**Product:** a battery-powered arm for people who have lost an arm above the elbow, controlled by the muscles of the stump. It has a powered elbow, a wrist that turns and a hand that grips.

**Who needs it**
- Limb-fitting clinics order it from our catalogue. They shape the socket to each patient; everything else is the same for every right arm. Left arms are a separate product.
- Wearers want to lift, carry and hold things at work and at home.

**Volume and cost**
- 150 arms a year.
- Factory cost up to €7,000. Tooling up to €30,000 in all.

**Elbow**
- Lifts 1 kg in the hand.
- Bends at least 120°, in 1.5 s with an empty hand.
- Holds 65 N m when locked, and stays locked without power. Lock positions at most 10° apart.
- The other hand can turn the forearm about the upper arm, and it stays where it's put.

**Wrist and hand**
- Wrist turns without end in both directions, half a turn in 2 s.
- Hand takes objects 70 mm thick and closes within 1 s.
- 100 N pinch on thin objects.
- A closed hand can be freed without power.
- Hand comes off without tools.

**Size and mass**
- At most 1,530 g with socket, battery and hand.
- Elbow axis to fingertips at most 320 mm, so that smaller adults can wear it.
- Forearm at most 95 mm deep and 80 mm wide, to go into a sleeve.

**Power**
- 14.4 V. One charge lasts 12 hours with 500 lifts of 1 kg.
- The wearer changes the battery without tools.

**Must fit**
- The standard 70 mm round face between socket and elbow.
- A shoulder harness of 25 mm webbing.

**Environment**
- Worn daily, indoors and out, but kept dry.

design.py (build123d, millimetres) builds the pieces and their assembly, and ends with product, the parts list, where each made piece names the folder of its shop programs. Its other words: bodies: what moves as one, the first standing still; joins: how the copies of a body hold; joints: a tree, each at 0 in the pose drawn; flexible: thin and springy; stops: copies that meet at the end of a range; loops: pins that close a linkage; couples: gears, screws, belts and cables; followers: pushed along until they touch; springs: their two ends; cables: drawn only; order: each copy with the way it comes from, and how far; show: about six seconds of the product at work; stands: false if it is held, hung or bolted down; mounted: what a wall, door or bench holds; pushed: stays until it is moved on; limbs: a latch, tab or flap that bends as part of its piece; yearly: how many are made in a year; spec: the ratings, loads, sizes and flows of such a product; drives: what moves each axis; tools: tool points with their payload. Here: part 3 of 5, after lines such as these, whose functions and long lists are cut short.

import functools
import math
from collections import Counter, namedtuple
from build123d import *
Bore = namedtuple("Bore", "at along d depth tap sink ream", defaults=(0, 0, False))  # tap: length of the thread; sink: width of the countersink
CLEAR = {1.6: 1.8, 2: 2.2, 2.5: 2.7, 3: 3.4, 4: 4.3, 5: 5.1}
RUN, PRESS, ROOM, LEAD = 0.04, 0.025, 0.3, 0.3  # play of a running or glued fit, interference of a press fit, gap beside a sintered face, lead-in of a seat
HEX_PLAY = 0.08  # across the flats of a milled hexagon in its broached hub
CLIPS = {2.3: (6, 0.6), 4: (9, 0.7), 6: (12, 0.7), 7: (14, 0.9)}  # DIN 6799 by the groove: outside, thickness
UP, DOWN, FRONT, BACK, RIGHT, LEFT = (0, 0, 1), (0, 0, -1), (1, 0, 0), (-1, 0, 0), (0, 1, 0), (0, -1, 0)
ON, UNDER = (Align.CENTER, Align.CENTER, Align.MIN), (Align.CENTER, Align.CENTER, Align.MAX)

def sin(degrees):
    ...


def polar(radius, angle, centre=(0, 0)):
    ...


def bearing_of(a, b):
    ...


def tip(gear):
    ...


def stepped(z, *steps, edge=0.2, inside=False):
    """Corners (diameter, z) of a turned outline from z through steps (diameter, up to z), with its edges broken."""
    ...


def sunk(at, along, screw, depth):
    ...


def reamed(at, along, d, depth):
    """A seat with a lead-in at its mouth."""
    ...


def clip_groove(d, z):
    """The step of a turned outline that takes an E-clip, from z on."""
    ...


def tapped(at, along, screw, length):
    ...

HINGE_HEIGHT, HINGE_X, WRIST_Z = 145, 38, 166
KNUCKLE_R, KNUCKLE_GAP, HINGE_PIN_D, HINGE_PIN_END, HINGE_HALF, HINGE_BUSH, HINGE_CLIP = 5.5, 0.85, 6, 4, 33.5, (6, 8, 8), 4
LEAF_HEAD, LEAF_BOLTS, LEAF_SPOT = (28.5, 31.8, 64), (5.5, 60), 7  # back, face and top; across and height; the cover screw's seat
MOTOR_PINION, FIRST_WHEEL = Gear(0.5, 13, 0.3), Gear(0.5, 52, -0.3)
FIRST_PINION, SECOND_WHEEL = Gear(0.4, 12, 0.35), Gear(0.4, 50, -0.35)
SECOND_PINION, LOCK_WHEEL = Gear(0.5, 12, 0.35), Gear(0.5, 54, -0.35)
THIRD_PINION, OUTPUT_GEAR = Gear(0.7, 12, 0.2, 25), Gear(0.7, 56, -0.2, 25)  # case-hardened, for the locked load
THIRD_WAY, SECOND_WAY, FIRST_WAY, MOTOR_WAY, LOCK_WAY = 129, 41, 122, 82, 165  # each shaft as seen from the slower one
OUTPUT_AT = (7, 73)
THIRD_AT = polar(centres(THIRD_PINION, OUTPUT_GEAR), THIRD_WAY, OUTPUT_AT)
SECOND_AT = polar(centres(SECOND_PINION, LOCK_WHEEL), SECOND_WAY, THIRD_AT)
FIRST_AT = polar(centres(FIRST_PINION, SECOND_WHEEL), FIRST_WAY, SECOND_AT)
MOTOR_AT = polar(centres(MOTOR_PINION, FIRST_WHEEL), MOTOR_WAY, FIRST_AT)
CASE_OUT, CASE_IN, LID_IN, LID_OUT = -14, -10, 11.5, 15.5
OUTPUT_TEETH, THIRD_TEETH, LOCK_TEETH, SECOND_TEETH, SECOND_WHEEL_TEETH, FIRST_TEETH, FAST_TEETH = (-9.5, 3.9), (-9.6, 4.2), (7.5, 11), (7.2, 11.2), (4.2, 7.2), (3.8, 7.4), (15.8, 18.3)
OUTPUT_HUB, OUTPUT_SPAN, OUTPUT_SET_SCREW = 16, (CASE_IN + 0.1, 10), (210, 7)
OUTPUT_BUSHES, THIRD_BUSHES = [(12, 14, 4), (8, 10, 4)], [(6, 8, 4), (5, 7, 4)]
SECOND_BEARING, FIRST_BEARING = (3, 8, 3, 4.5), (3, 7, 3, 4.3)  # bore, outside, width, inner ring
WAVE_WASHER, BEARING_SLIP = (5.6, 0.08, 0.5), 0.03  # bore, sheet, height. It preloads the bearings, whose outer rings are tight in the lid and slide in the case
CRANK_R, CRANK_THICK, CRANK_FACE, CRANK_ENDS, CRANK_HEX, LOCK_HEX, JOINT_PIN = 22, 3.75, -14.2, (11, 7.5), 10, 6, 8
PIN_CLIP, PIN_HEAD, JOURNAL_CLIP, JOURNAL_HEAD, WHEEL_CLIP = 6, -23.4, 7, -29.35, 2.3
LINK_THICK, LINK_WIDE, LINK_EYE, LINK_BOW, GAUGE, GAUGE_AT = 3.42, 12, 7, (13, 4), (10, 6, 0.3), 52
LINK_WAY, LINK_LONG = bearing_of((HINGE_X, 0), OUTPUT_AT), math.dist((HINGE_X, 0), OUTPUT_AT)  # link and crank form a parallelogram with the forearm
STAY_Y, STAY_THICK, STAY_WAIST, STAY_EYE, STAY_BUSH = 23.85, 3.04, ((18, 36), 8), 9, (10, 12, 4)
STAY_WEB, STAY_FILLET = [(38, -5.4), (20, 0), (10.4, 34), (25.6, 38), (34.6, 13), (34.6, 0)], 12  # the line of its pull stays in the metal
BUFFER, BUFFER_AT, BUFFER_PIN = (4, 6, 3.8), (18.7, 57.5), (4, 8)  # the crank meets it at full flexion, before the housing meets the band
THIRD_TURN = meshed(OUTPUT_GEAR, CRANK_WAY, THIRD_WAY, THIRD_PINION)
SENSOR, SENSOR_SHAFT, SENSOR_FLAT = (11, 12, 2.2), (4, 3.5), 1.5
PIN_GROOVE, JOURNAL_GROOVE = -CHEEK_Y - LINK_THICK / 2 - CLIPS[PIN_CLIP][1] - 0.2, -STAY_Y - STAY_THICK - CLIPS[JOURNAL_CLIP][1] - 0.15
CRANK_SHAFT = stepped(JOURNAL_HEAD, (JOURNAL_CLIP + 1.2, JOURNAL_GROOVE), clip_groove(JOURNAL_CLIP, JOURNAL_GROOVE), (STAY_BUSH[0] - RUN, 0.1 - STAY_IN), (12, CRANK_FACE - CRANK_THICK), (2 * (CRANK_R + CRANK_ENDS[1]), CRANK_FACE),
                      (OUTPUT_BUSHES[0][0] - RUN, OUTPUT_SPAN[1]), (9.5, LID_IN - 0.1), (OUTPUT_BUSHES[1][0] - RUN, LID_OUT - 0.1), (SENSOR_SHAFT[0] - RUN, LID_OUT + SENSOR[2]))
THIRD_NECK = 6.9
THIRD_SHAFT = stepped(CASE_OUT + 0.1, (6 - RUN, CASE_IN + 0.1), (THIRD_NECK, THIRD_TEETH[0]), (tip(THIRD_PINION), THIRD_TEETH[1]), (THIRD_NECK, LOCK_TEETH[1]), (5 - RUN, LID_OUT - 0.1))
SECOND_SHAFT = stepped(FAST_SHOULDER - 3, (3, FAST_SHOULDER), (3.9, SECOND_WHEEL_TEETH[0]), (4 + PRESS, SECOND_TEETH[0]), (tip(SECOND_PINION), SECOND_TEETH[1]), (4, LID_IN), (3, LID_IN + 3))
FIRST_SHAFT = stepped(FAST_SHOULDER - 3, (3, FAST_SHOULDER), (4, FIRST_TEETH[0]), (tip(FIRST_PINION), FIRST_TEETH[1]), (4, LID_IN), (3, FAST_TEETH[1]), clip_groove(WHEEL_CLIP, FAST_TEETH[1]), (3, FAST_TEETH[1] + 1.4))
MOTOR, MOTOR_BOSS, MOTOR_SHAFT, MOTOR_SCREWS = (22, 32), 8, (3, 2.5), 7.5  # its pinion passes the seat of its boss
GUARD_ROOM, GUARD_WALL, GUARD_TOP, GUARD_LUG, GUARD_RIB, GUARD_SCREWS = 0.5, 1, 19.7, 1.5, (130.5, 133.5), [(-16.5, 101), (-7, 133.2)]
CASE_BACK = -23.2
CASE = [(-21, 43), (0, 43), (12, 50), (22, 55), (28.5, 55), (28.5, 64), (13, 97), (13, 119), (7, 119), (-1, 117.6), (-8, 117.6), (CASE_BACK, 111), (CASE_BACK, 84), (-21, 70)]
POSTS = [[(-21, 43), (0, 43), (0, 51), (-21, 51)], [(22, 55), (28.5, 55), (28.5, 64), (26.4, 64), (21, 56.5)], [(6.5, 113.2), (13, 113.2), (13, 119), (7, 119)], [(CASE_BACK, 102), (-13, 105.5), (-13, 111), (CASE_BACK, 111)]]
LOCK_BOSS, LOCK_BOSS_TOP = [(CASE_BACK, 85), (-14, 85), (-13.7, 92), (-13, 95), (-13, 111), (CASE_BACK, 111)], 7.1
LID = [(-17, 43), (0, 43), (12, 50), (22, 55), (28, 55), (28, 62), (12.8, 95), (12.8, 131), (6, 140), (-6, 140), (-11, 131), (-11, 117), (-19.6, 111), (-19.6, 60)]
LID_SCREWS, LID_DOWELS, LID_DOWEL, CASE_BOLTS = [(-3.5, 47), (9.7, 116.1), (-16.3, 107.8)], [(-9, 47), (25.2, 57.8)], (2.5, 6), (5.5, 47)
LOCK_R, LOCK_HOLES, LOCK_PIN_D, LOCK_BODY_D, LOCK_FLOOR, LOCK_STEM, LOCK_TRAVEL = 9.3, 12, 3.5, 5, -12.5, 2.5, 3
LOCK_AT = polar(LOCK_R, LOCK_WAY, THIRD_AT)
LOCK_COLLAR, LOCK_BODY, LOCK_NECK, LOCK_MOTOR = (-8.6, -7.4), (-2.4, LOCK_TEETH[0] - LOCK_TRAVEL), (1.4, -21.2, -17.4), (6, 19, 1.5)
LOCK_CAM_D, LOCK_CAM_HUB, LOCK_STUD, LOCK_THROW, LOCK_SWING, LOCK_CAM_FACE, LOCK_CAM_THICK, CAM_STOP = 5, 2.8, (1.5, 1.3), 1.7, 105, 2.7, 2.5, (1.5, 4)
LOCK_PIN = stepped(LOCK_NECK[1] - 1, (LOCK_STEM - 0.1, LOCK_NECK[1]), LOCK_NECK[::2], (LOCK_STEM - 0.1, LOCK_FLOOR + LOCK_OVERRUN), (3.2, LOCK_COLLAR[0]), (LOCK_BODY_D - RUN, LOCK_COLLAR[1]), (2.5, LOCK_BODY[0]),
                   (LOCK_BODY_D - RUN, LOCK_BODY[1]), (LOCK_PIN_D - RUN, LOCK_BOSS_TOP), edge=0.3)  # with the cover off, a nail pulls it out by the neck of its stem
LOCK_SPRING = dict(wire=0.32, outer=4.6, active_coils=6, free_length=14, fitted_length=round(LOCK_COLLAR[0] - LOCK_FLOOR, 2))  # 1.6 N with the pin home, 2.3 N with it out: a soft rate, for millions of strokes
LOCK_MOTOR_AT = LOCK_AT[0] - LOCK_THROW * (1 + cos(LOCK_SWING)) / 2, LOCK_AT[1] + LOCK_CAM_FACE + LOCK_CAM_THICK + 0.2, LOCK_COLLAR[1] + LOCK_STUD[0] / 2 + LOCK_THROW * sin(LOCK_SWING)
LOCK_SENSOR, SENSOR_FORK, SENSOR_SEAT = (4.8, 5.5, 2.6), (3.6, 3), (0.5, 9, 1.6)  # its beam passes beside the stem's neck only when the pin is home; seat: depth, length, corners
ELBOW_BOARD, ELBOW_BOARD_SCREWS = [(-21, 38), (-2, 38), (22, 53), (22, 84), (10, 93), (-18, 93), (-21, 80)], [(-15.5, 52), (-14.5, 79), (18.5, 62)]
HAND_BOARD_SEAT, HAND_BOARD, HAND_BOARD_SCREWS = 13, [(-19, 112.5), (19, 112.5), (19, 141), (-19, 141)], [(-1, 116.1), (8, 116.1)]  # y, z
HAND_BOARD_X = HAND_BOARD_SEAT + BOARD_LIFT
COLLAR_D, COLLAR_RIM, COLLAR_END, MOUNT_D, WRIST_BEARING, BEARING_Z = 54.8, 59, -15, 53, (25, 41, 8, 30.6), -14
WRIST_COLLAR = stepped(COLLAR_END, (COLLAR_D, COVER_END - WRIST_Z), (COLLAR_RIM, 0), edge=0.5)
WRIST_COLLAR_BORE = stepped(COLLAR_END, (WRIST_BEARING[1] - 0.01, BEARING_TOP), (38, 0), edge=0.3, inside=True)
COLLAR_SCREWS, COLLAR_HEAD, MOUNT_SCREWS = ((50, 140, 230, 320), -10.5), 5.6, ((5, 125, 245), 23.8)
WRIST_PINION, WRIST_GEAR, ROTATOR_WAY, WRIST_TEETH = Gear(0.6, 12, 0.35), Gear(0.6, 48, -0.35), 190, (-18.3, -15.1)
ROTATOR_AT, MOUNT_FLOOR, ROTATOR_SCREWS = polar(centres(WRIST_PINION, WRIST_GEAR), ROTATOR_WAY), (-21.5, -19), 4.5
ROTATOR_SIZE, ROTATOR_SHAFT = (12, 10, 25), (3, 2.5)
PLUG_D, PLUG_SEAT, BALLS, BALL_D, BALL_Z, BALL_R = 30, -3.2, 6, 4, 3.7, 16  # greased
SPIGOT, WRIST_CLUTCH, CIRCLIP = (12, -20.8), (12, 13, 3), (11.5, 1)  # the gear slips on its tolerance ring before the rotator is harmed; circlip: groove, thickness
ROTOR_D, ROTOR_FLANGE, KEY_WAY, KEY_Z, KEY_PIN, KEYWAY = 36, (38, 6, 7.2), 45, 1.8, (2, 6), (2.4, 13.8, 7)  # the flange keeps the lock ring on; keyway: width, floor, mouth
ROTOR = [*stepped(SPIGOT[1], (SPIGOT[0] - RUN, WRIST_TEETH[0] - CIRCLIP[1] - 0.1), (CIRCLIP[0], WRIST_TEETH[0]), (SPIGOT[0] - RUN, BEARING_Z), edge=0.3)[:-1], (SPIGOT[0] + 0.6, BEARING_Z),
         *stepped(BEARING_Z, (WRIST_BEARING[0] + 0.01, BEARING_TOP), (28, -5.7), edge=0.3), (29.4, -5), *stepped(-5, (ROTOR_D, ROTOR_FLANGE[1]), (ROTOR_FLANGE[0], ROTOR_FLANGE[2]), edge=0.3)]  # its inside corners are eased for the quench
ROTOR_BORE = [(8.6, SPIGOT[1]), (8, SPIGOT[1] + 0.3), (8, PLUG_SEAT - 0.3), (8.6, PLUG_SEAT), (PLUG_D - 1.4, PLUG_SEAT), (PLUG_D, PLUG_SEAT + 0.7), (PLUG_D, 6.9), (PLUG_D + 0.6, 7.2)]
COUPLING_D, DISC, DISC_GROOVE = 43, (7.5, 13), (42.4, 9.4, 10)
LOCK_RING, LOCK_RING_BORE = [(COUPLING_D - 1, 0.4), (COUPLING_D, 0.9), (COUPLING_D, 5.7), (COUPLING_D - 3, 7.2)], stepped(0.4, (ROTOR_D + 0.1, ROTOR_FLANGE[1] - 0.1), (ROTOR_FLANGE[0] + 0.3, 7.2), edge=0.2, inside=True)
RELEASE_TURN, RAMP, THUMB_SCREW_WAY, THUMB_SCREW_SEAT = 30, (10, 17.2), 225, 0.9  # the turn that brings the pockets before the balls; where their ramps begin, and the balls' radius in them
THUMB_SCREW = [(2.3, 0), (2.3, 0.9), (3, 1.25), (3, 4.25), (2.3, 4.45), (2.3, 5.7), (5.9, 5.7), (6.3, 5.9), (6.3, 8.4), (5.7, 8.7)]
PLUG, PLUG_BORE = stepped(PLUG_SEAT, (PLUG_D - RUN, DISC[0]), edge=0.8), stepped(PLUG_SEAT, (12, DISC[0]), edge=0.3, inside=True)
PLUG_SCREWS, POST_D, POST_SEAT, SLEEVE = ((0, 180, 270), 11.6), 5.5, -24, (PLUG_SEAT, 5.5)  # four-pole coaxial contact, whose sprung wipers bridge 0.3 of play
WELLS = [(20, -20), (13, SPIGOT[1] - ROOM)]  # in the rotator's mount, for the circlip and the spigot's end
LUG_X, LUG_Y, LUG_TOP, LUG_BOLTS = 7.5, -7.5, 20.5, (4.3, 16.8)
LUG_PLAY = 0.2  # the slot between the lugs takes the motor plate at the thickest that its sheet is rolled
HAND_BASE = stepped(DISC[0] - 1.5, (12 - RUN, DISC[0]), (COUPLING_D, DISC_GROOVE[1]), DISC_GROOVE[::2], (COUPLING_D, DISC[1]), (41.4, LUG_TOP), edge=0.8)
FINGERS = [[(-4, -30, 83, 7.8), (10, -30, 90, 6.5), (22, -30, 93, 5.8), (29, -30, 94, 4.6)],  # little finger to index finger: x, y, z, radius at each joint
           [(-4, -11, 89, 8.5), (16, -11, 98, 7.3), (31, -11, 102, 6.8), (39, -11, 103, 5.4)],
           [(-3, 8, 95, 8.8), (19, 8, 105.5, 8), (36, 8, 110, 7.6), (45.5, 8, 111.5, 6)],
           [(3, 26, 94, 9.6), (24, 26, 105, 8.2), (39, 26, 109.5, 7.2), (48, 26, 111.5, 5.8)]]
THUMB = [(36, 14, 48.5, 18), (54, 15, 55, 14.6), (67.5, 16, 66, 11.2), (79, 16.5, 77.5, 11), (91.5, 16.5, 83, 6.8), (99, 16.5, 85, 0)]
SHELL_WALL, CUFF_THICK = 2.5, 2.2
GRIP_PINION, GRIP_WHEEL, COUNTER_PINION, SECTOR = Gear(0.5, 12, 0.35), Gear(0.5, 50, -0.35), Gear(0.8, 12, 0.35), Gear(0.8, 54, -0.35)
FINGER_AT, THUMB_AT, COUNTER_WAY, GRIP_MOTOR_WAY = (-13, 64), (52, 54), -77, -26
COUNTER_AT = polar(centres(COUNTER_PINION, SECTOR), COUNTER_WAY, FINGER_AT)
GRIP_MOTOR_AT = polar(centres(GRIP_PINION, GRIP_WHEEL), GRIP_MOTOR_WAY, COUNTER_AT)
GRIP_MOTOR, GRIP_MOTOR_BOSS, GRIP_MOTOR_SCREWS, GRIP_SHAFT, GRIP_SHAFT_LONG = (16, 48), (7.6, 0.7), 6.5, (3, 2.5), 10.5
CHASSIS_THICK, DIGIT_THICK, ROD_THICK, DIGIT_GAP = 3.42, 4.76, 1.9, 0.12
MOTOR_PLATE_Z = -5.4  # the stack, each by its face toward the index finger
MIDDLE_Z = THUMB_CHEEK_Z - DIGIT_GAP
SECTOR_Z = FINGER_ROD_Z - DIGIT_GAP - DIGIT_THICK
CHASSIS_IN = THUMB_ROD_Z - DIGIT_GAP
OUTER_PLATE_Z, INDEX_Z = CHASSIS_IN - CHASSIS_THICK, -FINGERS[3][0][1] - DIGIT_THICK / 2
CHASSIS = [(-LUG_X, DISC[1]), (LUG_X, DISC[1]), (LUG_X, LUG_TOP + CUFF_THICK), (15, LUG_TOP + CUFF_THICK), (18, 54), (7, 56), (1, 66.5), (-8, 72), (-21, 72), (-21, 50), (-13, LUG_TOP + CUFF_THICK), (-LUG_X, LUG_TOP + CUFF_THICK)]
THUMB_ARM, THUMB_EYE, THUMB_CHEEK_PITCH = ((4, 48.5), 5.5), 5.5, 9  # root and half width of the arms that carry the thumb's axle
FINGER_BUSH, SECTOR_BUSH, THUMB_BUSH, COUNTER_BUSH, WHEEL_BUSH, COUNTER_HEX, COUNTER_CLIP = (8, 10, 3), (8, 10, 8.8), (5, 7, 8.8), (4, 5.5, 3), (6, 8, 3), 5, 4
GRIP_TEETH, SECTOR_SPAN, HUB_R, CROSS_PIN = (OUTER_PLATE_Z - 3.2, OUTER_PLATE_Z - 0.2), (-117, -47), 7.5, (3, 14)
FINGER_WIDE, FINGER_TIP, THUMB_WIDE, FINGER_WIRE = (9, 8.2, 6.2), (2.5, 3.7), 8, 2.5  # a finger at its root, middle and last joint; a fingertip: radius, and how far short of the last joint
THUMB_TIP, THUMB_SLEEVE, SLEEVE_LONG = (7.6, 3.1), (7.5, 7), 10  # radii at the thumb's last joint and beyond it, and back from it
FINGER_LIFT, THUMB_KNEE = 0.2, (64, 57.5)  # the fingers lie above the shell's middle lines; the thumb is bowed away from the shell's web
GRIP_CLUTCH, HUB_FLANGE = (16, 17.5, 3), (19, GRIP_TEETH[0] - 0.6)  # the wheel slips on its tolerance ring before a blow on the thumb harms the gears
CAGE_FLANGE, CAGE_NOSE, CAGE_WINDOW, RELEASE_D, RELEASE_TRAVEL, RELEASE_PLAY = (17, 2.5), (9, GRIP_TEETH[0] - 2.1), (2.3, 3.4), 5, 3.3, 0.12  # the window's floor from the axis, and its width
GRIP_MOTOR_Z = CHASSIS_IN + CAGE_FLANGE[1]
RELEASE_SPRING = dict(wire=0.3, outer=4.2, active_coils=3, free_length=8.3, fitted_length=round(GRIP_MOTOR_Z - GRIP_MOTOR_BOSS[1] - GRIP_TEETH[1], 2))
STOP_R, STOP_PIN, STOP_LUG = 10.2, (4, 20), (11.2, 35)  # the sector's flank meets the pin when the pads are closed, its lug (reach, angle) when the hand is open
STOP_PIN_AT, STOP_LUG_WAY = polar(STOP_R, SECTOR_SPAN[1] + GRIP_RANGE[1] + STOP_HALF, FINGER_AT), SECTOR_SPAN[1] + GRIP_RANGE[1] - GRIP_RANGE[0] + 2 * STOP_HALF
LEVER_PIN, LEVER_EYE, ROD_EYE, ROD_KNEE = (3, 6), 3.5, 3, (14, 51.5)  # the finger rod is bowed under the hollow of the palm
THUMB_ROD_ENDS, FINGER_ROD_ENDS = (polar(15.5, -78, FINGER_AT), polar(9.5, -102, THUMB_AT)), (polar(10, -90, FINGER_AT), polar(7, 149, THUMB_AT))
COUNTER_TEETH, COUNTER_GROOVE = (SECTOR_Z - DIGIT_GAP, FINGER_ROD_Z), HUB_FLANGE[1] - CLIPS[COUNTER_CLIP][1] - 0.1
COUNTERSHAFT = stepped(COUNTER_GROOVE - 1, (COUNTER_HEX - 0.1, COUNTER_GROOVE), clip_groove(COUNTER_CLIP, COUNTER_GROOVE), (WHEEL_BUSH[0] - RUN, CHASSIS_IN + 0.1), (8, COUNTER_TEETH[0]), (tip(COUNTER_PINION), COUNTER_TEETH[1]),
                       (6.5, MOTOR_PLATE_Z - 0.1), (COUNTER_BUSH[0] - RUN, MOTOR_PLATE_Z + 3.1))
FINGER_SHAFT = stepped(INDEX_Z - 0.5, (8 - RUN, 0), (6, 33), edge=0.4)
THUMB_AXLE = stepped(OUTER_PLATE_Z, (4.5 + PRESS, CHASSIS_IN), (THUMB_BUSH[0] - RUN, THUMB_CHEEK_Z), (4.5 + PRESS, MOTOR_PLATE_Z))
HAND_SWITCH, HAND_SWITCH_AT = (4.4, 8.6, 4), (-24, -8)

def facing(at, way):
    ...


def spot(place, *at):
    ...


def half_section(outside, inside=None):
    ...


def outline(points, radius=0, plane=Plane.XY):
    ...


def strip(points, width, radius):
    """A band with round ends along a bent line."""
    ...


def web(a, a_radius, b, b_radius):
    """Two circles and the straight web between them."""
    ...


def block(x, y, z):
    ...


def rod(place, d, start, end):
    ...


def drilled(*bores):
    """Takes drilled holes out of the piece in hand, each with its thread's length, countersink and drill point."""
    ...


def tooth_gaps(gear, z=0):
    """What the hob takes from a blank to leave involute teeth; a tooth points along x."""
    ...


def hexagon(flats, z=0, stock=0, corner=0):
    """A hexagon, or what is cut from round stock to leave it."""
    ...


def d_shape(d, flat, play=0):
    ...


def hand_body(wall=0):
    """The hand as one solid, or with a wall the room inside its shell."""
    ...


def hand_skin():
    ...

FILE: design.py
# ---- Transmission
BALL_SEATS, SLIDING_SEATS = ([(SECOND_AT, SECOND_BEARING[1] + fit), (FIRST_AT, FIRST_BEARING[1] + fit)] for fit in (-0.005, BEARING_SLIP))
BALL_SEAT_DEPTH = FIRST_BEARING[2]


def bearing_seats(face, way, bushes):
    """Seats of the four shafts in one wall: the bushes' go through, the ball bearings' end on a shoulder. All have a lead-in."""
    return [reamed((*at, face), way, bush[1], 4) for at, bush in zip((OUTPUT_AT, THIRD_AT), bushes)] + [Bore((*at, face), way, 5.5, 4, sink=round(d + 2 * LEAD, 1)) for at, d in BALL_SEATS]


CASE_SEATS = bearing_seats(CASE_IN, DOWN, (OUTPUT_BUSHES[0], THIRD_BUSHES[0]))
CASE_HOLES = [tapped((*at, LID_IN), DOWN, 2.5, 5) for at in LID_SCREWS] + [reamed((*at, LID_IN), DOWN, LID_DOWEL[0] - 0.02, 3.6) for at in LID_DOWELS]
LOCK_GUIDE = reamed((*LOCK_AT, LOCK_BOSS_TOP), DOWN, LOCK_BODY_D, LOCK_BOSS_TOP - LOCK_FLOOR)
CASE_BORES = ([tapped((POSTS[0][0][0], CASE_BOLTS[1], way * CASE_BOLTS[0]), FRONT, 3, 7) for way in (-1, 1)] + [tapped((LEAF_HEAD[0], LEAF_BOLTS[1], way * LEAF_BOLTS[0]), BACK, 3, 6) for way in (-1, 1)]
              + [tapped((HAND_BOARD_SEAT, z, -y), BACK, 2, 7) for y, z in HAND_BOARD_SCREWS])
LOCK_MOUTH = LOCK_MOTOR_AT[0], LOCK_BOSS[-1][1], LOCK_MOTOR_AT[2]
LOCK_CAM_ROOM, LOCK_SEAT_DEPTH = Bore(LOCK_MOUTH, LEFT, LOCK_CAM_D + ROOM, 15.9, sink=LOCK_MOTOR[0] + 2 * LEAD), LOCK_MOUTH[1] - LOCK_MOTOR_AT[1]  # the motor's face stops on the step between the two
CAM_STOP_SEAT = Bore((CASE_BACK, LOCK_MOTOR_AT[1] - 0.2 - LOCK_CAM_THICK / 2, LOCK_MOTOR_AT[2]), FRONT, CAM_STOP[0], 4)
LOCK_SET_SCREW = tapped((LOCK_MOTOR_AT[0], LOCK_MOTOR_AT[1] + 4, CASE_OUT), UP, 2, 6.5)
LOCK_STEM_HOLE = Bore((*LOCK_AT, LOCK_FLOOR), DOWN, LOCK_STEM, LOCK_FLOOR - CASE_OUT)
BUFFER_SEAT = reamed((*BUFFER_AT, CASE_OUT), UP, BUFFER_PIN[0] - 0.02, CASE_IN - CASE_OUT)


def milled_outline(points, corner=0):
    with BuildSketch() as sketch:
        add(outline(points, corner))
        offset(amount=5)  # the cutter's radius in the inside corners
        offset(amount=-5)
    return sketch.sketch


def sensor_seat():
    with BuildSketch() as sketch:
        with Locations((LOCK_AT[0] - LOCK_SENSOR[0] / 2, LOCK_AT[1])):
            RectangleRounded(LOCK_SENSOR[0] + 0.1, *SENSOR_SEAT[1:])
    return sketch.sketch


def make_gear_case():
    with BuildPart() as case:
        extrude(Pos(0, 0, CASE_OUT) * milled_outline(CASE), amount=CASE_IN - CASE_OUT)
        for post in POSTS:
            extrude(outline(post, plane=Plane.XY.offset(CASE_IN)), amount=LID_IN - CASE_IN)
        extrude(outline(LOCK_BOSS, plane=Plane.XY.offset(CASE_IN)), amount=LOCK_BOSS_TOP - CASE_IN)
        add(rod(Pos(*LOCK_AT), LOCK_BODY_D, LOCK_FLOOR, LOCK_BOSS_TOP), mode=Mode.SUBTRACT)  # its flat floor seats the spring
        add([rod(Pos(*at, CASE_IN), d, -BALL_SEAT_DEPTH, 0) for at, d in SLIDING_SEATS], mode=Mode.SUBTRACT)
        add(rod(facing(LOCK_MOUTH, LEFT), LOCK_MOTOR[0], 0, LOCK_SEAT_DEPTH), mode=Mode.SUBTRACT)
        extrude(Pos(0, 0, CASE_OUT) * sensor_seat(), amount=SENSOR_SEAT[0], mode=Mode.SUBTRACT)
        drilled(*CASE_SEATS, *CASE_HOLES, *CASE_BORES, BUFFER_SEAT, LOCK_GUIDE._replace(depth=5), LOCK_STEM_HOLE, LOCK_SET_SCREW, LOCK_CAM_ROOM, CAM_STOP_SEAT)
    return case.part


MOTOR_BOLTS = [polar(MOTOR_SCREWS, MOTOR_WAY + a, MOTOR_AT) for a in (0, 120, 240)]
LID_SEATS = bearing_seats(LID_IN, UP, (OUTPUT_BUSHES[1], THIRD_BUSHES[1])) + [reamed((*MOTOR_AT, LID_IN), UP, MOTOR_BOSS, 4)] + [reamed((*at, LID_IN), UP, LID_DOWEL[0] + 0.03, 4) for at in LID_DOWELS]
LID_HOLES = ([sunk((*at, LID_OUT), DOWN, 2.5, 4) for at in LID_SCREWS] + [sunk((*at, LID_OUT), DOWN, 2, 4) for at in MOTOR_BOLTS] + [tapped((*at, LID_OUT), DOWN, 2, 5) for at in ELBOW_BOARD_SCREWS + GUARD_SCREWS]
             + [Bore((-4, 60, LID_OUT), DOWN, 10, 4)])


def make_gear_lid():
    with BuildPart() as lid:
        extrude(Pos(0, 0, LID_IN) * milled_outline(LID, 2.5), amount=LID_OUT - LID_IN)
        add([rod(Pos(*at, LID_IN), d, 0, BALL_SEAT_DEPTH) for at, d in BALL_SEATS], mode=Mode.SUBTRACT)
        drilled(*LID_SEATS, *LID_HOLES)
    return lid.part


def guard_outline(wall=0):
    return web(FIRST_AT, tip(FIRST_WHEEL) / 2 + GUARD_ROOM + wall, MOTOR_AT, tip(MOTOR_PINION) / 2 + GUARD_ROOM + wall)


def make_gear_guard():  # keeps the leads out of the fast stage
    clip = CLIPS[WHEEL_CLIP][0] + 2 * GUARD_ROOM, FIRST_SHAFT[-1][1] + ROOM
    with BuildPart() as guard:
        extrude(Pos(0, 0, LID_OUT) * guard_outline(GUARD_WALL), amount=GUARD_TOP - LID_OUT)
        add(rod(Pos(*FIRST_AT), clip[0] + 2 * GUARD_WALL, GUARD_TOP, clip[1] + GUARD_WALL))
        for at, hub in zip(GUARD_SCREWS, (FIRST_AT, MOTOR_AT)):
            extrude(Pos(0, 0, LID_OUT) * web(at, 2.3, hub, 2.3), amount=GUARD_LUG)
            add(rod(Pos(*at), CLEAR[2], LID_OUT, GUARD_TOP), mode=Mode.SUBTRACT)
        add(block((MOTOR_AT[0], HAND_BOARD_X), GUARD_RIB, (LID_OUT, HAND_BOARD[1][0] - 0.5)))  # backs the hand board behind its plugs
        extrude(Pos(0, 0, LID_OUT) * guard_outline(), amount=GUARD_TOP - GUARD_WALL - LID_OUT, mode=Mode.SUBTRACT)
        add(rod(Pos(*FIRST_AT), clip[0], LID_OUT, clip[1]), mode=Mode.SUBTRACT)
    return guard.part


def wheel_blank(gear, teeth, bore=0):
    return stepped(teeth[0], (tip(gear), teeth[1]), edge=0.1), stepped(teeth[0], (bore, teeth[1]), inside=True) if bore else None


def geared(gear, teeth, outside, inside=None):
    """A turned blank with its teeth."""
    with BuildPart() as part:
        revolve(half_section(outside, inside))
        extrude(tooth_gaps(gear, teeth[0]), amount=teeth[1] - teeth[0], mode=Mode.SUBTRACT)
    return part.part


MOTOR_PINION_BLANK = wheel_blank(MOTOR_PINION, FAST_TEETH)
FIRST_WHEEL_BLANK = wheel_blank(FIRST_WHEEL, FAST_TEETH)
SECOND_WHEEL_BLANK = wheel_blank(SECOND_WHEEL, SECOND_WHEEL_TEETH, 4)
LOCK_WHEEL_BLANK = stepped(LOCK_TEETH[0], (tip(LOCK_WHEEL), LOCK_TEETH[1]), (10, LID_IN - 0.1), edge=0.1), stepped(LOCK_TEETH[0], (LOCK_HEX, LID_IN - 0.1), inside=True)
FIRST_WHEEL_HOLES = [Bore((*polar(7.5, a), FAST_TEETH[1]), DOWN, 5, 3) for a in range(0, 360, 60)]
LOCK_WHEEL_HOLES = [Bore((*polar(LOCK_R, LOCK_WAY - THIRD_TURN + k * 360 / LOCK_HOLES), LOCK_TEETH[0]), UP, LOCK_PIN_D + 0.1, 4) for k in range(LOCK_HOLES)]
OUTPUT_BLANK = stepped(OUTPUT_SPAN[0], (OUTPUT_HUB, OUTPUT_TEETH[0]), (tip(OUTPUT_GEAR), OUTPUT_TEETH[1]), (OUTPUT_HUB, OUTPUT_SPAN[1])), stepped(OUTPUT_SPAN[0], (CRANK_HEX, OUTPUT_SPAN[1]), inside=True)
OUTPUT_HOLES = [Bore((*polar(12.5, a), OUTPUT_TEETH[0]), UP, 7.5, OUTPUT_TEETH[1] - OUTPUT_TEETH[0]) for a in range(0, 360, 60)]
OUTPUT_SCREW = tapped((*polar(OUTPUT_HUB / 2, OUTPUT_SET_SCREW[0]), OUTPUT_SET_SCREW[1]), (*polar(-1, OUTPUT_SET_SCREW[0]), 0), 3, 4)


def make_motor_pinion():
    with BuildPart() as pinion:
        add(geared(MOTOR_PINION, FAST_TEETH, *MOTOR_PINION_BLANK))
        extrude(d_shape(*MOTOR_SHAFT, RUN), amount=FAST_TEETH[1], mode=Mode.SUBTRACT)
    return pinion.part


def make_first_wheel():
    with BuildPart() as wheel:
        add(geared(FIRST_WHEEL, FAST_TEETH, *FIRST_WHEEL_BLANK))
        extrude(d_shape(*MOTOR_SHAFT, RUN), amount=FAST_TEETH[1], mode=Mode.SUBTRACT)  # it slides off, to free the lid's screw
        drilled(*FIRST_WHEEL_HOLES)
    return wheel.part


def make_first_pinion():
    with BuildPart() as pinion:
        add(geared(FIRST_PINION, FIRST_TEETH, FIRST_SHAFT))
        add(block((-3, 3), (MOTOR_SHAFT[1] - MOTOR_SHAFT[0] / 2, 3), (FAST_TEETH[0], FIRST_SHAFT[-1][1])), mode=Mode.SUBTRACT)
    return pinion.part


def make_second_wheel():
    return geared(SECOND_WHEEL, SECOND_WHEEL_TEETH, *SECOND_WHEEL_BLANK)


def make_second_pinion():
    return geared(SECOND_PINION, SECOND_TEETH, SECOND_SHAFT)


def make_lock_wheel():
    with BuildPart() as wheel:
        add(geared(LOCK_WHEEL, LOCK_TEETH, *LOCK_WHEEL_BLANK))
        extrude(hexagon(LOCK_HEX), amount=LID_IN, mode=Mode.SUBTRACT)
        drilled(*LOCK_WHEEL_HOLES)
    return wheel.part


def make_third_pinion():
    with BuildPart() as pinion:
        add(geared(THIRD_PINION, THIRD_TEETH, THIRD_SHAFT))
        extrude(hexagon(LOCK_HEX - HEX_PLAY, LOCK_TEETH[0], THIRD_NECK), amount=LOCK_TEETH[1] - LOCK_TEETH[0], mode=Mode.SUBTRACT)
    return pinion.part


def make_output_gear():
    with BuildPart() as gear:
        add(geared(OUTPUT_GEAR, OUTPUT_TEETH, *OUTPUT_BLANK))
        extrude(hexagon(CRANK_HEX), amount=LID_IN, both=True, mode=Mode.SUBTRACT)
        drilled(*OUTPUT_HOLES, OUTPUT_SCREW)
    return gear.part


def plate_holes(thick, *holes, face=1):
    """Seats through a plate, with their lead-ins on top, or below."""
    return [reamed((*at, thick * (face > 0)), (0, 0, -face), d, thick) for at, d in holes]


LINK_HOLES = plate_holes(LINK_THICK, ((0, 0), JOINT_PIN + 0.03), ((LINK_LONG, 0), JOINT_PIN))  # its hard eyes run greased on the hard pins
CRANK_PIN_D = JOINT_PIN - 2 * RUN  # with room for what the quench does to it
CRANK_PIN = stepped(PIN_HEAD, (CRANK_PIN_D, PIN_GROOVE), clip_groove(PIN_CLIP, PIN_GROOVE), (CRANK_PIN_D, CRANK_FACE - 1), edge=0)
STAY_HOLES = plate_holes(STAY_THICK, ((HINGE_X, 0), HINGE_PIN_D), (OUTPUT_AT, STAY_BUSH[1]), face=-1)


def crank_outline():
    return web((0, 0), CRANK_ENDS[0], (CRANK_R, 0), CRANK_ENDS[1])


def make_crank():  # shaft, web, pin and the stay's journal in one piece
    with BuildPart() as crank:
        revolve(half_section(CRANK_SHAFT))
        with BuildSketch(Plane.XY.offset(CRANK_FACE)):
            Circle(2 * CRANK_R)
            add(crank_outline(), mode=Mode.SUBTRACT)
        extrude(amount=-CRANK_THICK, mode=Mode.SUBTRACT)
        add(Pos(CRANK_R, 0) * revolve(half_section(CRANK_PIN), mode=Mode.PRIVATE))
        extrude(hexagon(CRANK_HEX - HEX_PLAY, OUTPUT_SPAN[0], OUTPUT_BUSHES[0][0]), amount=OUTPUT_SPAN[1] - OUTPUT_SPAN[0], mode=Mode.SUBTRACT)
        add(block((-3, 3), (SENSOR_FLAT, 3), (LID_OUT - 0.1, 20)), mode=Mode.SUBTRACT)
    return crank.part


def link_outline():  # bowed, to pass the hinge at full flexion and the crank's hub at full extension
    with BuildSketch() as sketch:
        add(strip([(0, 0), LINK_BOW, (LINK_LONG - LINK_BOW[0], LINK_BOW[1]), (LINK_LONG, 0)], LINK_WIDE, 30))
        with Locations((0, 0), (LINK_LONG, 0)):
            Circle(LINK_EYE)
    return sketch.sketch

def make_link():
    with BuildPart() as link:
        extrude(link_outline(), amount=LINK_THICK)
        drilled(*LINK_HOLES)
    return link.part


def stay_outline():  # ties the hinge to the crank's far end, and so takes the link's thrust past the housings
    with BuildSketch() as sketch:
        add(outline(STAY_WEB))
        add(web(*STAY_WAIST, OUTPUT_AT, STAY_EYE))
        with Locations((HINGE_X, 0)):
            Circle(KNUCKLE_R)
        offset(amount=STAY_FILLET)  # rounds the inside corners
        offset(amount=-STAY_FILLET)
    return sketch.sketch


def make_stay():
    with BuildPart() as stay:
        extrude(stay_outline(), amount=STAY_THICK)
        drilled(*STAY_HOLES)
    return stay.part


def make_lock_pin():
    with BuildPart() as pin:
        revolve(half_section(LOCK_PIN))
    return pin.part


def coil_spring(sizes):
    with BuildPart() as spring:
        Cylinder(sizes["outer"] / 2, sizes["fitted_length"], align=ON)
        Cylinder(sizes["outer"] / 2 - sizes["wire"], sizes["fitted_length"], align=ON, mode=Mode.SUBTRACT)
    return spring.part


def make_lock_spring():
    return coil_spring(LOCK_SPRING)


LOCK_CAM = stepped(0, (LOCK_CAM_D, LOCK_CAM_THICK + LOCK_STUD[1]), edge=0.1)
LOCK_CAM_BORE = Bore((0, 0, LOCK_CAM_THICK), DOWN, LOCK_MOTOR[2] + 0.05, LOCK_CAM_THICK)


def cam_outline():
    """Hub and wing; each flank of the wing meets the stop at one end of the swing."""
    half, beside = 180 - LOCK_SWING, CAM_STOP[0] / 2
    apex = beside / sin(half), 0
    with BuildSketch() as sketch:
        Polygon(apex, polar(9, -half, apex), (9, 0), polar(9, half, apex), align=None)
        Circle(LOCK_CAM_HUB / 2)
    return sketch.sketch


def make_lock_cam():  # its stud lies in the pin's waist, and pushes the collar only
    with BuildPart() as cam:
        revolve(half_section(LOCK_CAM))
        extrude(cam_outline(), amount=LOCK_CAM[-1][1], mode=Mode.INTERSECT)
        with BuildSketch(Plane.XY.offset(LOCK_CAM_THICK)):
            Circle(LOCK_CAM_D)
            with Locations((LOCK_THROW, 0)):
                Circle(LOCK_STUD[0] / 2, mode=Mode.SUBTRACT)
        extrude(amount=LOCK_STUD[1], mode=Mode.SUBTRACT)
        drilled(LOCK_CAM_BORE)
    return cam.part


# ---- Wrist
COLLAR_BORES = ([tapped((*polar(COLLAR_D / 2, a), COLLAR_SCREWS[1]), (*polar(-1, a), 0), 3, 8) for a in COLLAR_SCREWS[0]]
                + [tapped((*polar(MOUNT_SCREWS[1], a), COLLAR_END), UP, 2.5, 7) for a in MOUNT_SCREWS[0]])


def make_wrist_collar():
    with BuildPart() as collar:
        revolve(half_section(WRIST_COLLAR, WRIST_COLLAR_BORE))
        drilled(*COLLAR_BORES)
    return collar.part


BALL_WAYS = [k * 360 / BALLS for k in range(BALLS)]
KEY_SEAT = Bore((*polar(ROTOR_D / 2, KEY_WAY), KEY_Z), (*polar(-1, KEY_WAY), 0), KEY_PIN[0], 4)  # its spring pin keys the plug inside, and stops the lock ring outside
ROTOR_BORES = ([Bore((*polar(ROTOR_D / 2, a), BALL_Z), (*polar(-1, a), 0), BALL_D + 0.1, 2.9) for a in BALL_WAYS]  # the drill's point keeps each ball in
               + [Bore((*polar(ROTOR_D / 2, a), BALL_Z), (*polar(-1, a), 0), 2.5, THUMB_SCREW_SEAT - 0.06) for a in (THUMB_SCREW_WAY, THUMB_SCREW_WAY - RELEASE_TURN)]  # the thumb screw's seats, locked and open
               + [KEY_SEAT])


def make_wrist_socket():
    with BuildPart() as socket:
        revolve(half_section(ROTOR, ROTOR_BORE))
        drilled(*ROTOR_BORES)
    return socket.part


CLUTCH_Z = BEARING_Z - LEAD - WRIST_CLUTCH[2]
WRIST_GEAR_BLANK = stepped(WRIST_TEETH[0], (tip(WRIST_GEAR), WRIST_TEETH[1]), (26.6, BEARING_Z), edge=0.1), stepped(WRIST_TEETH[0], (SPIGOT[0], CLUTCH_Z), (WRIST_CLUTCH[1] - RUN, BEARING_Z), inside=True)
WRIST_PINION_BLANK = wheel_blank(WRIST_PINION, WRIST_TEETH)


def make_wrist_gear():
    return geared(WRIST_GEAR, WRIST_TEETH, *WRIST_GEAR_BLANK)


def make_wrist_pinion():
    with BuildPart() as pinion:
        add(geared(WRIST_PINION, WRIST_TEETH, *WRIST_PINION_BLANK))
        extrude(d_shape(*ROTATOR_SHAFT, RUN), amount=WRIST_TEETH[0], mode=Mode.SUBTRACT)
    return pinion.part


ROTATOR = Pos(*ROTATOR_AT, MOUNT_FLOOR[0]) * Rot(0, 0, ROTATOR_WAY + 90)
MOUNT_HOLES = ([sunk(spot(ROTATOR, way * ROTATOR_SCREWS, 0, MOUNT_FLOOR[1] - MOUNT_FLOOR[0]), DOWN, 1.6, 3) for way in (-1, 1)]
               + [Bore((*ROTATOR_AT, MOUNT_FLOOR[1]), DOWN, 4, 3, ream=True)])
MOUNT_BOLTS = [Bore((*polar(MOUNT_SCREWS[1], a), MOUNT_FLOOR[0]), UP, CLEAR[2.5], 7) for a in MOUNT_SCREWS[0]]
MOUNT = stepped(POST_SEAT, (16, MOUNT_FLOOR[0]), (MOUNT_D, COLLAR_END), (WRIST_BEARING[1] - RUN, BEARING_Z), edge=LEAD)  # its pilot enters the bearing's seat
MOUNT_BORE = stepped(POST_SEAT, (POST_D, BEARING_Z), edge=LEAD, inside=True)


def mount_recess():
    with BuildSketch() as sketch:
        Circle(18.2)
        with Locations(ROTATOR_AT):
            SlotOverall(15, 10, rotation=ROTATOR_WAY + 90)
    return sketch.sketch


def make_rotator_mount():  # holds the bearing's outer ring, the rotator and the contact post
    with BuildPart() as mount:
        revolve(half_section(MOUNT, MOUNT_BORE))
        add([rod(Pos(), *well, BEARING_Z) for well in WELLS], mode=Mode.SUBTRACT)
        extrude(Pos(0, 0, MOUNT_FLOOR[1]) * mount_recess(), amount=BEARING_Z - MOUNT_FLOOR[1], mode=Mode.SUBTRACT)
        drilled(*MOUNT_HOLES, *MOUNT_BOLTS)
    return mount.part


LOCK_RING_SCREW = tapped((*polar(COUPLING_D / 2, THUMB_SCREW_WAY), BALL_Z), (*polar(-1, THUMB_SCREW_WAY), 0), 3, 5)


def ball_ramp(way):
    return web(polar(BALL_R, way + RAMP[0]), BALL_D / 2, polar(RAMP[1], way + RELEASE_TURN), BALL_D / 2)


def stop_notch():
    side_of = lambda radius, way, hand: polar(KEY_PIN[0] / 2 + 0.1, way + 90 * hand, polar(radius, way))
    return outline([side_of(15, KEY_WAY, -1), side_of(25, KEY_WAY, -1), side_of(25, KEY_WAY + RELEASE_TURN, 1), side_of(15, KEY_WAY + RELEASE_TURN, 1)])


NOTCH_TOP = KEY_Z + KEY_PIN[0] / 2 + 0.2


def make_lock_ring():
    with BuildPart() as ring:
        revolve(half_section(LOCK_RING, LOCK_RING_BORE))
        for way in BALL_WAYS:
            extrude(ball_ramp(way), amount=ROTOR_FLANGE[2], mode=Mode.SUBTRACT)
        extrude(stop_notch(), amount=NOTCH_TOP, mode=Mode.SUBTRACT)
        drilled(LOCK_RING_SCREW)
    return ring.part


def make_thumb_screw():
    with BuildPart() as screw:
        revolve(half_section(THUMB_SCREW))
    return screw.part


PLUG_BOLTS = [polar(PLUG_SCREWS[1], a) for a in PLUG_SCREWS[0]]
PLUG_BORES = ([Bore((*polar(PLUG_D / 2, a), BALL_Z), (*polar(-1, a), 0), 1, 1.55, sink=3.7) for a in BALL_WAYS] + [tapped((*at, DISC[0]), DOWN, 2.5, 6) for at in PLUG_BOLTS])  # the balls lock and drive it by these dimples


def keyway():
    """Seen from outside, with its flared mouth."""
    wide, _, mouth = KEYWAY
    with BuildSketch() as sketch:
        SlotCenterPoint((0, PLUG_SEAT), (0, KEY_Z), wide)
        Polygon((-mouth / 2, PLUG_SEAT - 3), (mouth / 2, PLUG_SEAT - 3), (mouth / 2, PLUG_SEAT), (0, KEY_Z - 0.5), (-mouth / 2, PLUG_SEAT), align=None)
    return sketch.sketch


def make_wrist_plug():
    with BuildPart() as plug:
        revolve(half_section(PLUG, PLUG_BORE))
        extrude(Rot(0, 0, KEY_WAY) * Plane.YZ.offset(KEYWAY[1]).location * keyway(), amount=2, mode=Mode.SUBTRACT)
        drilled(*PLUG_BORES)
    return plug.part


BASE_HOLES = [sunk((*at, DISC[1]), DOWN, 2.5, 6) for at in PLUG_BOLTS] + [Bore((0, -2, LUG_TOP), DOWN, 3.5, 15)]
BASE_BORES = [Bore((way * LUG_BOLTS[0], LUG_Y, LUG_BOLTS[1]), RIGHT, CLEAR[3], 28.5) for way in (-1, 1)]
LUGS = (LUG_Y, -MOTOR_PLATE_Z - CHASSIS_THICK - LUG_PLAY), (-MOTOR_PLATE_Z, -CHASSIS_IN)


def make_hand_base():
    with BuildPart() as base:
        revolve(half_section(HAND_BASE))
        with BuildSketch(Plane.XY.offset(DISC[1])):
            Circle(COUPLING_D)
            for y0, y1 in LUGS:
                with Locations((0, (y0 + y1) / 2)):
                    RectangleRounded(2 * LUG_X, y1 - y0, 1, mode=Mode.SUBTRACT)
        extrude(amount=LUG_TOP, mode=Mode.SUBTRACT)
        drilled(*BASE_HOLES, *BASE_BORES)
    return base.part


# ---- Hand
def make_hand_shell():
    with BuildPart() as shell:
        add(hand_skin())
        add(hand_body(SHELL_WALL), mode=Mode.SUBTRACT)
    return shell.part


def make_cuff_plate():  # the shell is stretched over its rim
    with BuildPart() as plate:
        add(hand_body(SHELL_WALL - 0.8) & block((-50, 50), (-50, 50), (LUG_TOP, LUG_TOP + CUFF_THICK)))
        for z in (MOTOR_PLATE_Z, OUTER_PLATE_Z):
            add(block((-LUG_X - ROOM, LUG_X + ROOM), (-z - CHASSIS_THICK - ROOM, -z + ROOM), (0, 30)), mode=Mode.SUBTRACT)
        with Locations((0, -3), (-20, 8), (18, -10), (18, 12), (0, -22), (-2, 28)):
            Cylinder(2.5, 60, mode=Mode.SUBTRACT)
        with Locations(HAND_SWITCH_AT):
            Box(HAND_SWITCH[0] + ROOM, HAND_SWITCH[1] + ROOM, 60, mode=Mode.SUBTRACT)
    return plate.part


GRIP_MOTOR_BOLTS = [polar(GRIP_MOTOR_SCREWS, GRIP_MOTOR_WAY + a, GRIP_MOTOR_AT) for a in (90, 270)]
THUMB_CHEEK_BOLTS = [polar(k * THUMB_CHEEK_PITCH, bearing_of(THUMB_ARM[0], THUMB_AT), THUMB_ARM[0]) for k in (0, 1)]
MOTOR_PLATE_HOLES = (plate_holes(CHASSIS_THICK, (FINGER_AT, FINGER_BUSH[1]), (COUNTER_AT, COUNTER_BUSH[1]), (STOP_PIN_AT, STOP_PIN[0] - 0.02), face=-1)
                     + [sunk((*at, CHASSIS_THICK), DOWN, 3, CHASSIS_THICK) for at in THUMB_CHEEK_BOLTS]
                     + [Bore((way * LUG_BOLTS[0], LUG_BOLTS[1], 0), UP, CLEAR[3], CHASSIS_THICK) for way in (-1, 1)])
OUTER_PLATE_HOLES = (plate_holes(CHASSIS_THICK, (FINGER_AT, FINGER_BUSH[1]), (COUNTER_AT, WHEEL_BUSH[1]), (THUMB_AT, 4.5), (STOP_PIN_AT, STOP_PIN[0] + 0.03), (GRIP_MOTOR_AT, CAGE_NOSE[0]))
                     + [Bore((*at, 0), UP, CLEAR[2], CHASSIS_THICK) for at in GRIP_MOTOR_BOLTS] + [tapped((way * LUG_BOLTS[0], LUG_BOLTS[1], CHASSIS_THICK), DOWN, 3, 4.5) for way in (-1, 1)])
THUMB_CHEEK_HOLES = plate_holes(DIGIT_THICK, (THUMB_AT, 4.5), face=-1) + [tapped((*at, DIGIT_THICK), DOWN, 3, 6) for at in THUMB_CHEEK_BOLTS]


def thumb_arm():
    return web(*THUMB_ARM, THUMB_AT, THUMB_EYE)


def chassis_outline(outer):
    """The outer plate reaches into the thumb; the motor plate is notched round the motor."""
    with BuildSketch() as sketch:
        Polygon(*CHASSIS, align=None)
        fillet(sketch.vertices().filter_by(lambda corner: corner.Y > 40), 4)
        if outer:
            add(thumb_arm())
        else:
            add(web(GRIP_MOTOR_AT, GRIP_MOTOR[0] / 2 + ROOM, polar(20, -20, GRIP_MOTOR_AT), GRIP_MOTOR[0] / 2 + ROOM), mode=Mode.SUBTRACT)
    return sketch.sketch


def make_motor_plate():
    with BuildPart() as plate:
        extrude(chassis_outline(False), amount=CHASSIS_THICK)
        drilled(*MOTOR_PLATE_HOLES)
    return plate.part


def make_outer_plate():
    with BuildPart() as plate:
        extrude(chassis_outline(True), amount=CHASSIS_THICK)
        drilled(*OUTER_PLATE_HOLES)
    return plate.part


def make_thumb_cheek():
    with BuildPart() as cheek:
        extrude(thumb_arm(), amount=DIGIT_THICK)
        drilled(*THUMB_CHEEK_HOLES)
    return cheek.part


CAGE = stepped(CAGE_NOSE[1], (CAGE_NOSE[0] - RUN, CHASSIS_IN), (CAGE_FLANGE[0], GRIP_MOTOR_Z), edge=LEAD)
CAGE_BORE = stepped(CAGE_NOSE[1], (RELEASE_D, GRIP_TEETH[0]), (GRIP_MOTOR_BOSS[0], GRIP_MOTOR_Z), edge=0.1, inside=True)
CAGE_HOLES = [Bore((0, way * GRIP_MOTOR_SCREWS, GRIP_MOTOR_Z), DOWN, CLEAR[2], CAGE_FLANGE[1]) for way in (-1, 1)]


def make_pinion_cage():  # carries the motor, and in line with it the pinion's outer bearing; the wheel reaches in through its window
    with BuildPart() as cage:
        revolve(half_section(CAGE, CAGE_BORE))
        add(block((-9, -CAGE_WINDOW[0]), (-9, 9), (OUTER_PLATE_Z - CAGE_WINDOW[1], OUTER_PLATE_Z)), mode=Mode.SUBTRACT)
        drilled(*CAGE_HOLES)
    return cage.part


RELEASE_END = CAGE_NOSE[1] - RELEASE_TRAVEL
GRIP_PINION_BLANK = stepped(RELEASE_END, (RELEASE_D - RUN, GRIP_TEETH[0]), (tip(GRIP_PINION), GRIP_TEETH[1]), edge=LEAD)
GRIP_WHEEL_BLANK = wheel_blank(GRIP_WHEEL, GRIP_TEETH, GRIP_CLUTCH[1] - RUN)
CLUTCH_HUB = stepped(HUB_FLANGE[1], (HUB_FLANGE[0], GRIP_TEETH[0]), (GRIP_CLUTCH[0], GRIP_TEETH[1]), edge=LEAD), stepped(HUB_FLANGE[1], (COUNTER_HEX, GRIP_TEETH[1]), inside=True)


def make_grip_pinion():
    with BuildPart() as pinion:
        add(geared(GRIP_PINION, GRIP_TEETH, GRIP_PINION_BLANK))
        extrude(d_shape(*GRIP_SHAFT, RELEASE_PLAY), amount=RELEASE_END, mode=Mode.SUBTRACT)
    return pinion.part


def make_release_spring():
    return coil_spring(RELEASE_SPRING)


def make_grip_wheel():
    return geared(GRIP_WHEEL, GRIP_TEETH, *GRIP_WHEEL_BLANK)


def make_clutch_hub():
    with BuildPart() as hub:
        revolve(half_section(*CLUTCH_HUB))
        extrude(hexagon(COUNTER_HEX), amount=HUB_FLANGE[1], mode=Mode.SUBTRACT)
    return hub.part


def make_countershaft():
    with BuildPart() as shaft:
        add(geared(COUNTER_PINION, COUNTER_TEETH, COUNTERSHAFT))
        extrude(hexagon(COUNTER_HEX - HEX_PLAY, GRIP_TEETH[1], WHEEL_BUSH[0]), amount=COUNTER_GROOVE - GRIP_TEETH[1], mode=Mode.SUBTRACT)
    return shaft.part


HUB_Z = MIDDLE_Z, INDEX_Z
WIRE_Z = [-path[0][1] for path in FINGERS[:2]]
FINGER_SHAFT_BORES = ([Bore((-4, 0, z + DIGIT_THICK / 2), FRONT, CROSS_PIN[0] - 0.02, 8, ream=True) for z in HUB_Z] + [Bore((0, 3, z), LEFT, FINGER_WIRE + 0.05, 6) for z in WIRE_Z])


def make_finger_shaft():
    with BuildPart() as shaft:
        revolve(half_section(FINGER_SHAFT))
        drilled(*FINGER_SHAFT_BORES)
    return shaft.part


def make_thumb_axle():
    with BuildPart() as axle:
        revolve(half_section(THUMB_AXLE))
    return axle.part


def finger_line(k):
    return [FINGER_AT, (FINGER_AT[0], FINGERS[k][0][2] - 12), *[(x, z + FINGER_LIFT) for x, _, z, _ in FINGERS[k][:3]]]


HUB_HOLES = plate_holes(DIGIT_THICK, (FINGER_AT, FINGER_BUSH[0])) + [Bore((FINGER_AT[0] - HUB_R, FINGER_AT[1], DIGIT_THICK / 2), FRONT, CROSS_PIN[0], 2 * HUB_R + 1, ream=True)]
LEVER_SEAT = LEVER_PIN[0] - 0.02
LEVER_HOLES = HUB_HOLES + plate_holes(DIGIT_THICK, (FINGER_ROD_ENDS[0], LEVER_SEAT), face=-1)
SECTOR_HOLES = plate_holes(DIGIT_THICK, (FINGER_AT, SECTOR_BUSH[1]), (THUMB_ROD_ENDS[0], LEVER_SEAT), face=-1)


def finger_outline(k):
    line, last, (root, middle, joint) = finger_line(k), FINGERS[k][3][::2], (wide / 2 for wide in FINGER_WIDE)
    with BuildSketch() as sketch:
        add(strip(line[:-1], 2 * middle, 14))
        add(web(FINGER_AT, HUB_R, (FINGER_AT[0], FINGER_AT[1] + 13), root))
        add(web(line[-2], middle + 0.1, line[-1], joint))
        add(web(line[-1], joint + 0.1, polar(FINGER_TIP[1], bearing_of(last, line[-1]), last), FINGER_TIP[0]))  # fills the shell's fingertip
        if k == 2:
            add(web(FINGER_AT, HUB_R, FINGER_ROD_ENDS[0], LEVER_EYE))
    return sketch.sketch


def make_middle_finger():
    with BuildPart() as finger:
        extrude(finger_outline(2), amount=DIGIT_THICK)
        drilled(*LEVER_HOLES)
    return finger.part


def make_index_finger():
    with BuildPart() as finger:
        extrude(finger_outline(3), amount=DIGIT_THICK)
        drilled(*HUB_HOLES)
    return finger.part


def sector_outline():
    first, last = SECTOR_SPAN
    with BuildSketch() as sketch:
        with BuildLine():
            rim = CenterArc(FINGER_AT, tip(SECTOR) / 2, first, last - first)
            Polyline(rim @ 1, FINGER_AT, polar(HUB_R - 0.5, 200, FINGER_AT), polar(17, first, FINGER_AT), rim @ 0)
        make_face()
        Polygon(FINGER_AT, *[polar(STOP_LUG[0], STOP_LUG_WAY + way, FINGER_AT) for way in (0, STOP_LUG[1])], align=None)
        with Locations(FINGER_AT):
            Circle(HUB_R)
    return sketch.sketch


def make_finger_sector():
    with BuildPart() as sector:
        extrude(sector_outline(), amount=DIGIT_THICK)
        extrude(Pos(*FINGER_AT) * tooth_gaps(SECTOR), amount=DIGIT_THICK, mode=Mode.SUBTRACT)
        drilled(*SECTOR_HOLES)
    return sector.part


THUMB_HOLES = plate_holes(DIGIT_THICK, (THUMB_AT, THUMB_BUSH[1]), (FINGER_ROD_ENDS[1], LEVER_SEAT)) + plate_holes(DIGIT_THICK, (THUMB_ROD_ENDS[1], LEVER_SEAT), face=-1)


def thumb_outline():
    root, ball = (joint[::2] for joint in THUMB[2:4])
    with BuildSketch() as sketch:
        add(strip([THUMB_AT, THUMB_KNEE, root, ball], THUMB_WIDE, 7))
        add(web(THUMB_AT, THUMB_EYE + 1, polar(8, bearing_of(THUMB_AT, THUMB_KNEE), THUMB_AT), THUMB_WIDE / 2 - 0.1))
        for _, end in (THUMB_ROD_ENDS, FINGER_ROD_ENDS):
            add(web(THUMB_AT, THUMB_EYE + 0.5, end, LEVER_EYE))
    return sketch.sketch


def make_thumb():
    with BuildPart() as thumb:
        extrude(thumb_outline(), amount=DIGIT_THICK)
        drilled(*THUMB_HOLES)
    return thumb.part


def make_thumb_tip():  # fills the shell's thumb, so that it meets both fingers in a three-jaw pinch
    (root, ball, end), middle = (joint[::2] for joint in THUMB[2:5]), -THUMB[3][1] - SECTOR_Z
    with BuildPart() as part:
        for at, (near, far) in ((end, THUMB_TIP), (polar(SLEEVE_LONG, bearing_of(ball, root), ball), THUMB_SLEEVE)):
            with BuildSketch(Plane.XY.offset(middle)):
                add(web(ball, near, at, far))
                split(bisect_by=Plane(origin=ball, z_dir=polar(1, bearing_of(ball, at) + 90)))
            revolve(axis=Axis((*ball, middle), polar(1, bearing_of(ball, at))))
        split(bisect_by=Plane(origin=polar(SLEEVE_LONG, bearing_of(ball, root), ball), z_dir=polar(1, bearing_of(root, ball))))
        extrude(Pos(0, 0, -0.15) * web(root, THUMB_WIDE / 2 + 0.15, ball, THUMB_WIDE / 2 + 0.15), amount=DIGIT_THICK + 0.3, mode=Mode.SUBTRACT)
    return part.part


def rod_holes(ends):
    return plate_holes(ROD_THICK, *[(at, LEVER_PIN[0] + 0.03) for at in ends])


def thumb_rod_outline():
    return web(THUMB_ROD_ENDS[0], ROD_EYE, THUMB_ROD_ENDS[1], ROD_EYE)


def finger_rod_outline():
    return strip([FINGER_ROD_ENDS[0], ROD_KNEE, FINGER_ROD_ENDS[1]], 2 * ROD_EYE, 60)


def make_thumb_rod():
    with BuildPart() as part:
        extrude(thumb_rod_outline(), amount=ROD_THICK)
        drilled(*rod_holes(THUMB_ROD_ENDS))
    return part.part


def make_finger_rod():
    with BuildPart() as part:
        extrude(finger_rod_outline(), amount=ROD_THICK)
        drilled(*rod_holes(FINGER_ROD_ENDS))
    return part.part


WIRE_BEND = 12


def wire_line(k):
    return [(FINGER_AT[0], FINGER_AT[1] - 3), *finger_line(k)[1:]]
